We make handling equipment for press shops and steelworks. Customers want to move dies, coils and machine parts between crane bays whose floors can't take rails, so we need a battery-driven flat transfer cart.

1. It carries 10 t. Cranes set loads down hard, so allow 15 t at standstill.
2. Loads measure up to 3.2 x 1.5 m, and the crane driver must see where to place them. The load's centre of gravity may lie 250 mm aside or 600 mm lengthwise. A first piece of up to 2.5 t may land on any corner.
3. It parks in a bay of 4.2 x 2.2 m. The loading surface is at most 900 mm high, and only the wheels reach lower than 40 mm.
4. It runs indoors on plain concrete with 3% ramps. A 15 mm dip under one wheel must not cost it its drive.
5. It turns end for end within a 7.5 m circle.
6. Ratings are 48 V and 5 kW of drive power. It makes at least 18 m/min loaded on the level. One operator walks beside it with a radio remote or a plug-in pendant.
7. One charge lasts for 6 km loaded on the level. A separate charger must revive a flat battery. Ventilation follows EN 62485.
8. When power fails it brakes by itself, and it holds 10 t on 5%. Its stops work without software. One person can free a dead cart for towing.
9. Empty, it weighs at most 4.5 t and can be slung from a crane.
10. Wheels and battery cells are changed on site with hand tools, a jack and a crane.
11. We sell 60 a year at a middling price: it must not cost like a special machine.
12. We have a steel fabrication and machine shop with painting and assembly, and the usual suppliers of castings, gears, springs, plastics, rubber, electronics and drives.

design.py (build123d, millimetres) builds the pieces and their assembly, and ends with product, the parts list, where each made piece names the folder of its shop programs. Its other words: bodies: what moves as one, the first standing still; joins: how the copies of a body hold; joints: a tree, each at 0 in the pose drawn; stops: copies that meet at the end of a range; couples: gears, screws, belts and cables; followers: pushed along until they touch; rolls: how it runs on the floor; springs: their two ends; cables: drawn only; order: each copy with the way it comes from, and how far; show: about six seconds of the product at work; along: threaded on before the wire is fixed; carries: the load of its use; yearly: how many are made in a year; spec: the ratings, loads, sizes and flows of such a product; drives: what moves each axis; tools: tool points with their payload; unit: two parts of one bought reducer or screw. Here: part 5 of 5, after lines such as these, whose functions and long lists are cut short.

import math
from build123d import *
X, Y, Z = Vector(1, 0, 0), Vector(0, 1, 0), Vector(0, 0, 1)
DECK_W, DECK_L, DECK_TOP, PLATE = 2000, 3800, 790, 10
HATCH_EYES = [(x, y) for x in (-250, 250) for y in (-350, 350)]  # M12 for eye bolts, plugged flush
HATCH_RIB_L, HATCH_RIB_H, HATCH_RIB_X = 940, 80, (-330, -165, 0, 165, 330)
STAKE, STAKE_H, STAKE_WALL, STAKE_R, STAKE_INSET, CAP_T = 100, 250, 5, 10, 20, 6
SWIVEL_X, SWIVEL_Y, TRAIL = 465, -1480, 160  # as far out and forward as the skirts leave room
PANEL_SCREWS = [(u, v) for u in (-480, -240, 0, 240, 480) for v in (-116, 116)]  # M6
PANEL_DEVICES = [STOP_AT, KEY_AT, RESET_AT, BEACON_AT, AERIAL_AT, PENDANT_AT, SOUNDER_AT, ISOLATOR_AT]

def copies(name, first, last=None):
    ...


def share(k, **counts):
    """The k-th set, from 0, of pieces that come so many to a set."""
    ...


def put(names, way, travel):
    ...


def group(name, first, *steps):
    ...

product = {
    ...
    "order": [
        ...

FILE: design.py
        group("panel", ["Control panel-1"], put(["Stop body-1", "Stop head-1"], Y, 30), put(["Key switch body-1", "Lock barrel-1"], Y, 30),
              put(["Reset body-1", "Reset head-1"], Y, 30),
              put(share(0, Beacon=1, Aerial=1, Pendant_socket=1, Sounder=1, Isolator_handle=1, Battery_gauge=1, Charge_socket=1), Y, 60),
              put(share(0, Panel_nut=len(PANEL_DEVICES), Gauge_nut=1), -Y, 60), put(["Stop contacts-1", "Key contacts-1", "Reset contacts-1"], -Y, 60),
              put(copies("Socket washer", 1, 4), Y, 70), put(copies("Socket screw", 1, 4), Y, 70), put(copies("Socket nut", 1, 4), -Y, 70), put(["Socket cap-1"], Y, 40)),
        put(["Panel gasket-1"], Y, 100), put(share(0, Panel_spacer=len(PANEL_SCREWS)), Y, 100), put(["@panel"], Y, 200),
        put(share(0, Panel_washer=len(PANEL_SCREWS)), Y, 100), put(share(0, Panel_screw=len(PANEL_SCREWS)), Y, 100),
        group("hatch", ["Hatch-1"], put(copies("Hatch rib", 1, len(HATCH_RIB_X)), -Z, 50)), put(["@hatch"], Z, 150), put(copies("Hatch plug", 1, len(HATCH_EYES)), Z, 40), put(copies("Lifting plug", 1, 4), Z, 40),
        put(copies("Reflector", 1, 2), -Y, 30), put(copies("Reflector", 3, 4), Y, 30),
    ],
    "show": [
        {"move": {"roll": 800}, "seconds": 2.2},
        {"move": {"roll": 800 - 2 * TRAIL, "left swivel": 180, "right swivel": -180}, "seconds": 1.2},
        {"move": {"roll": -2 * TRAIL}, "seconds": 2.2},
        {"move": {"roll": 0, "left swivel": 0, "right swivel": 0}, "seconds": 1.2},
    ],
    "spec": {
        "size": [DECK_W, DECK_L, DECK_TOP + STAKE_H],
        "grams": 4100000,
        "volts": 48, "watts": 5000,
    },
}
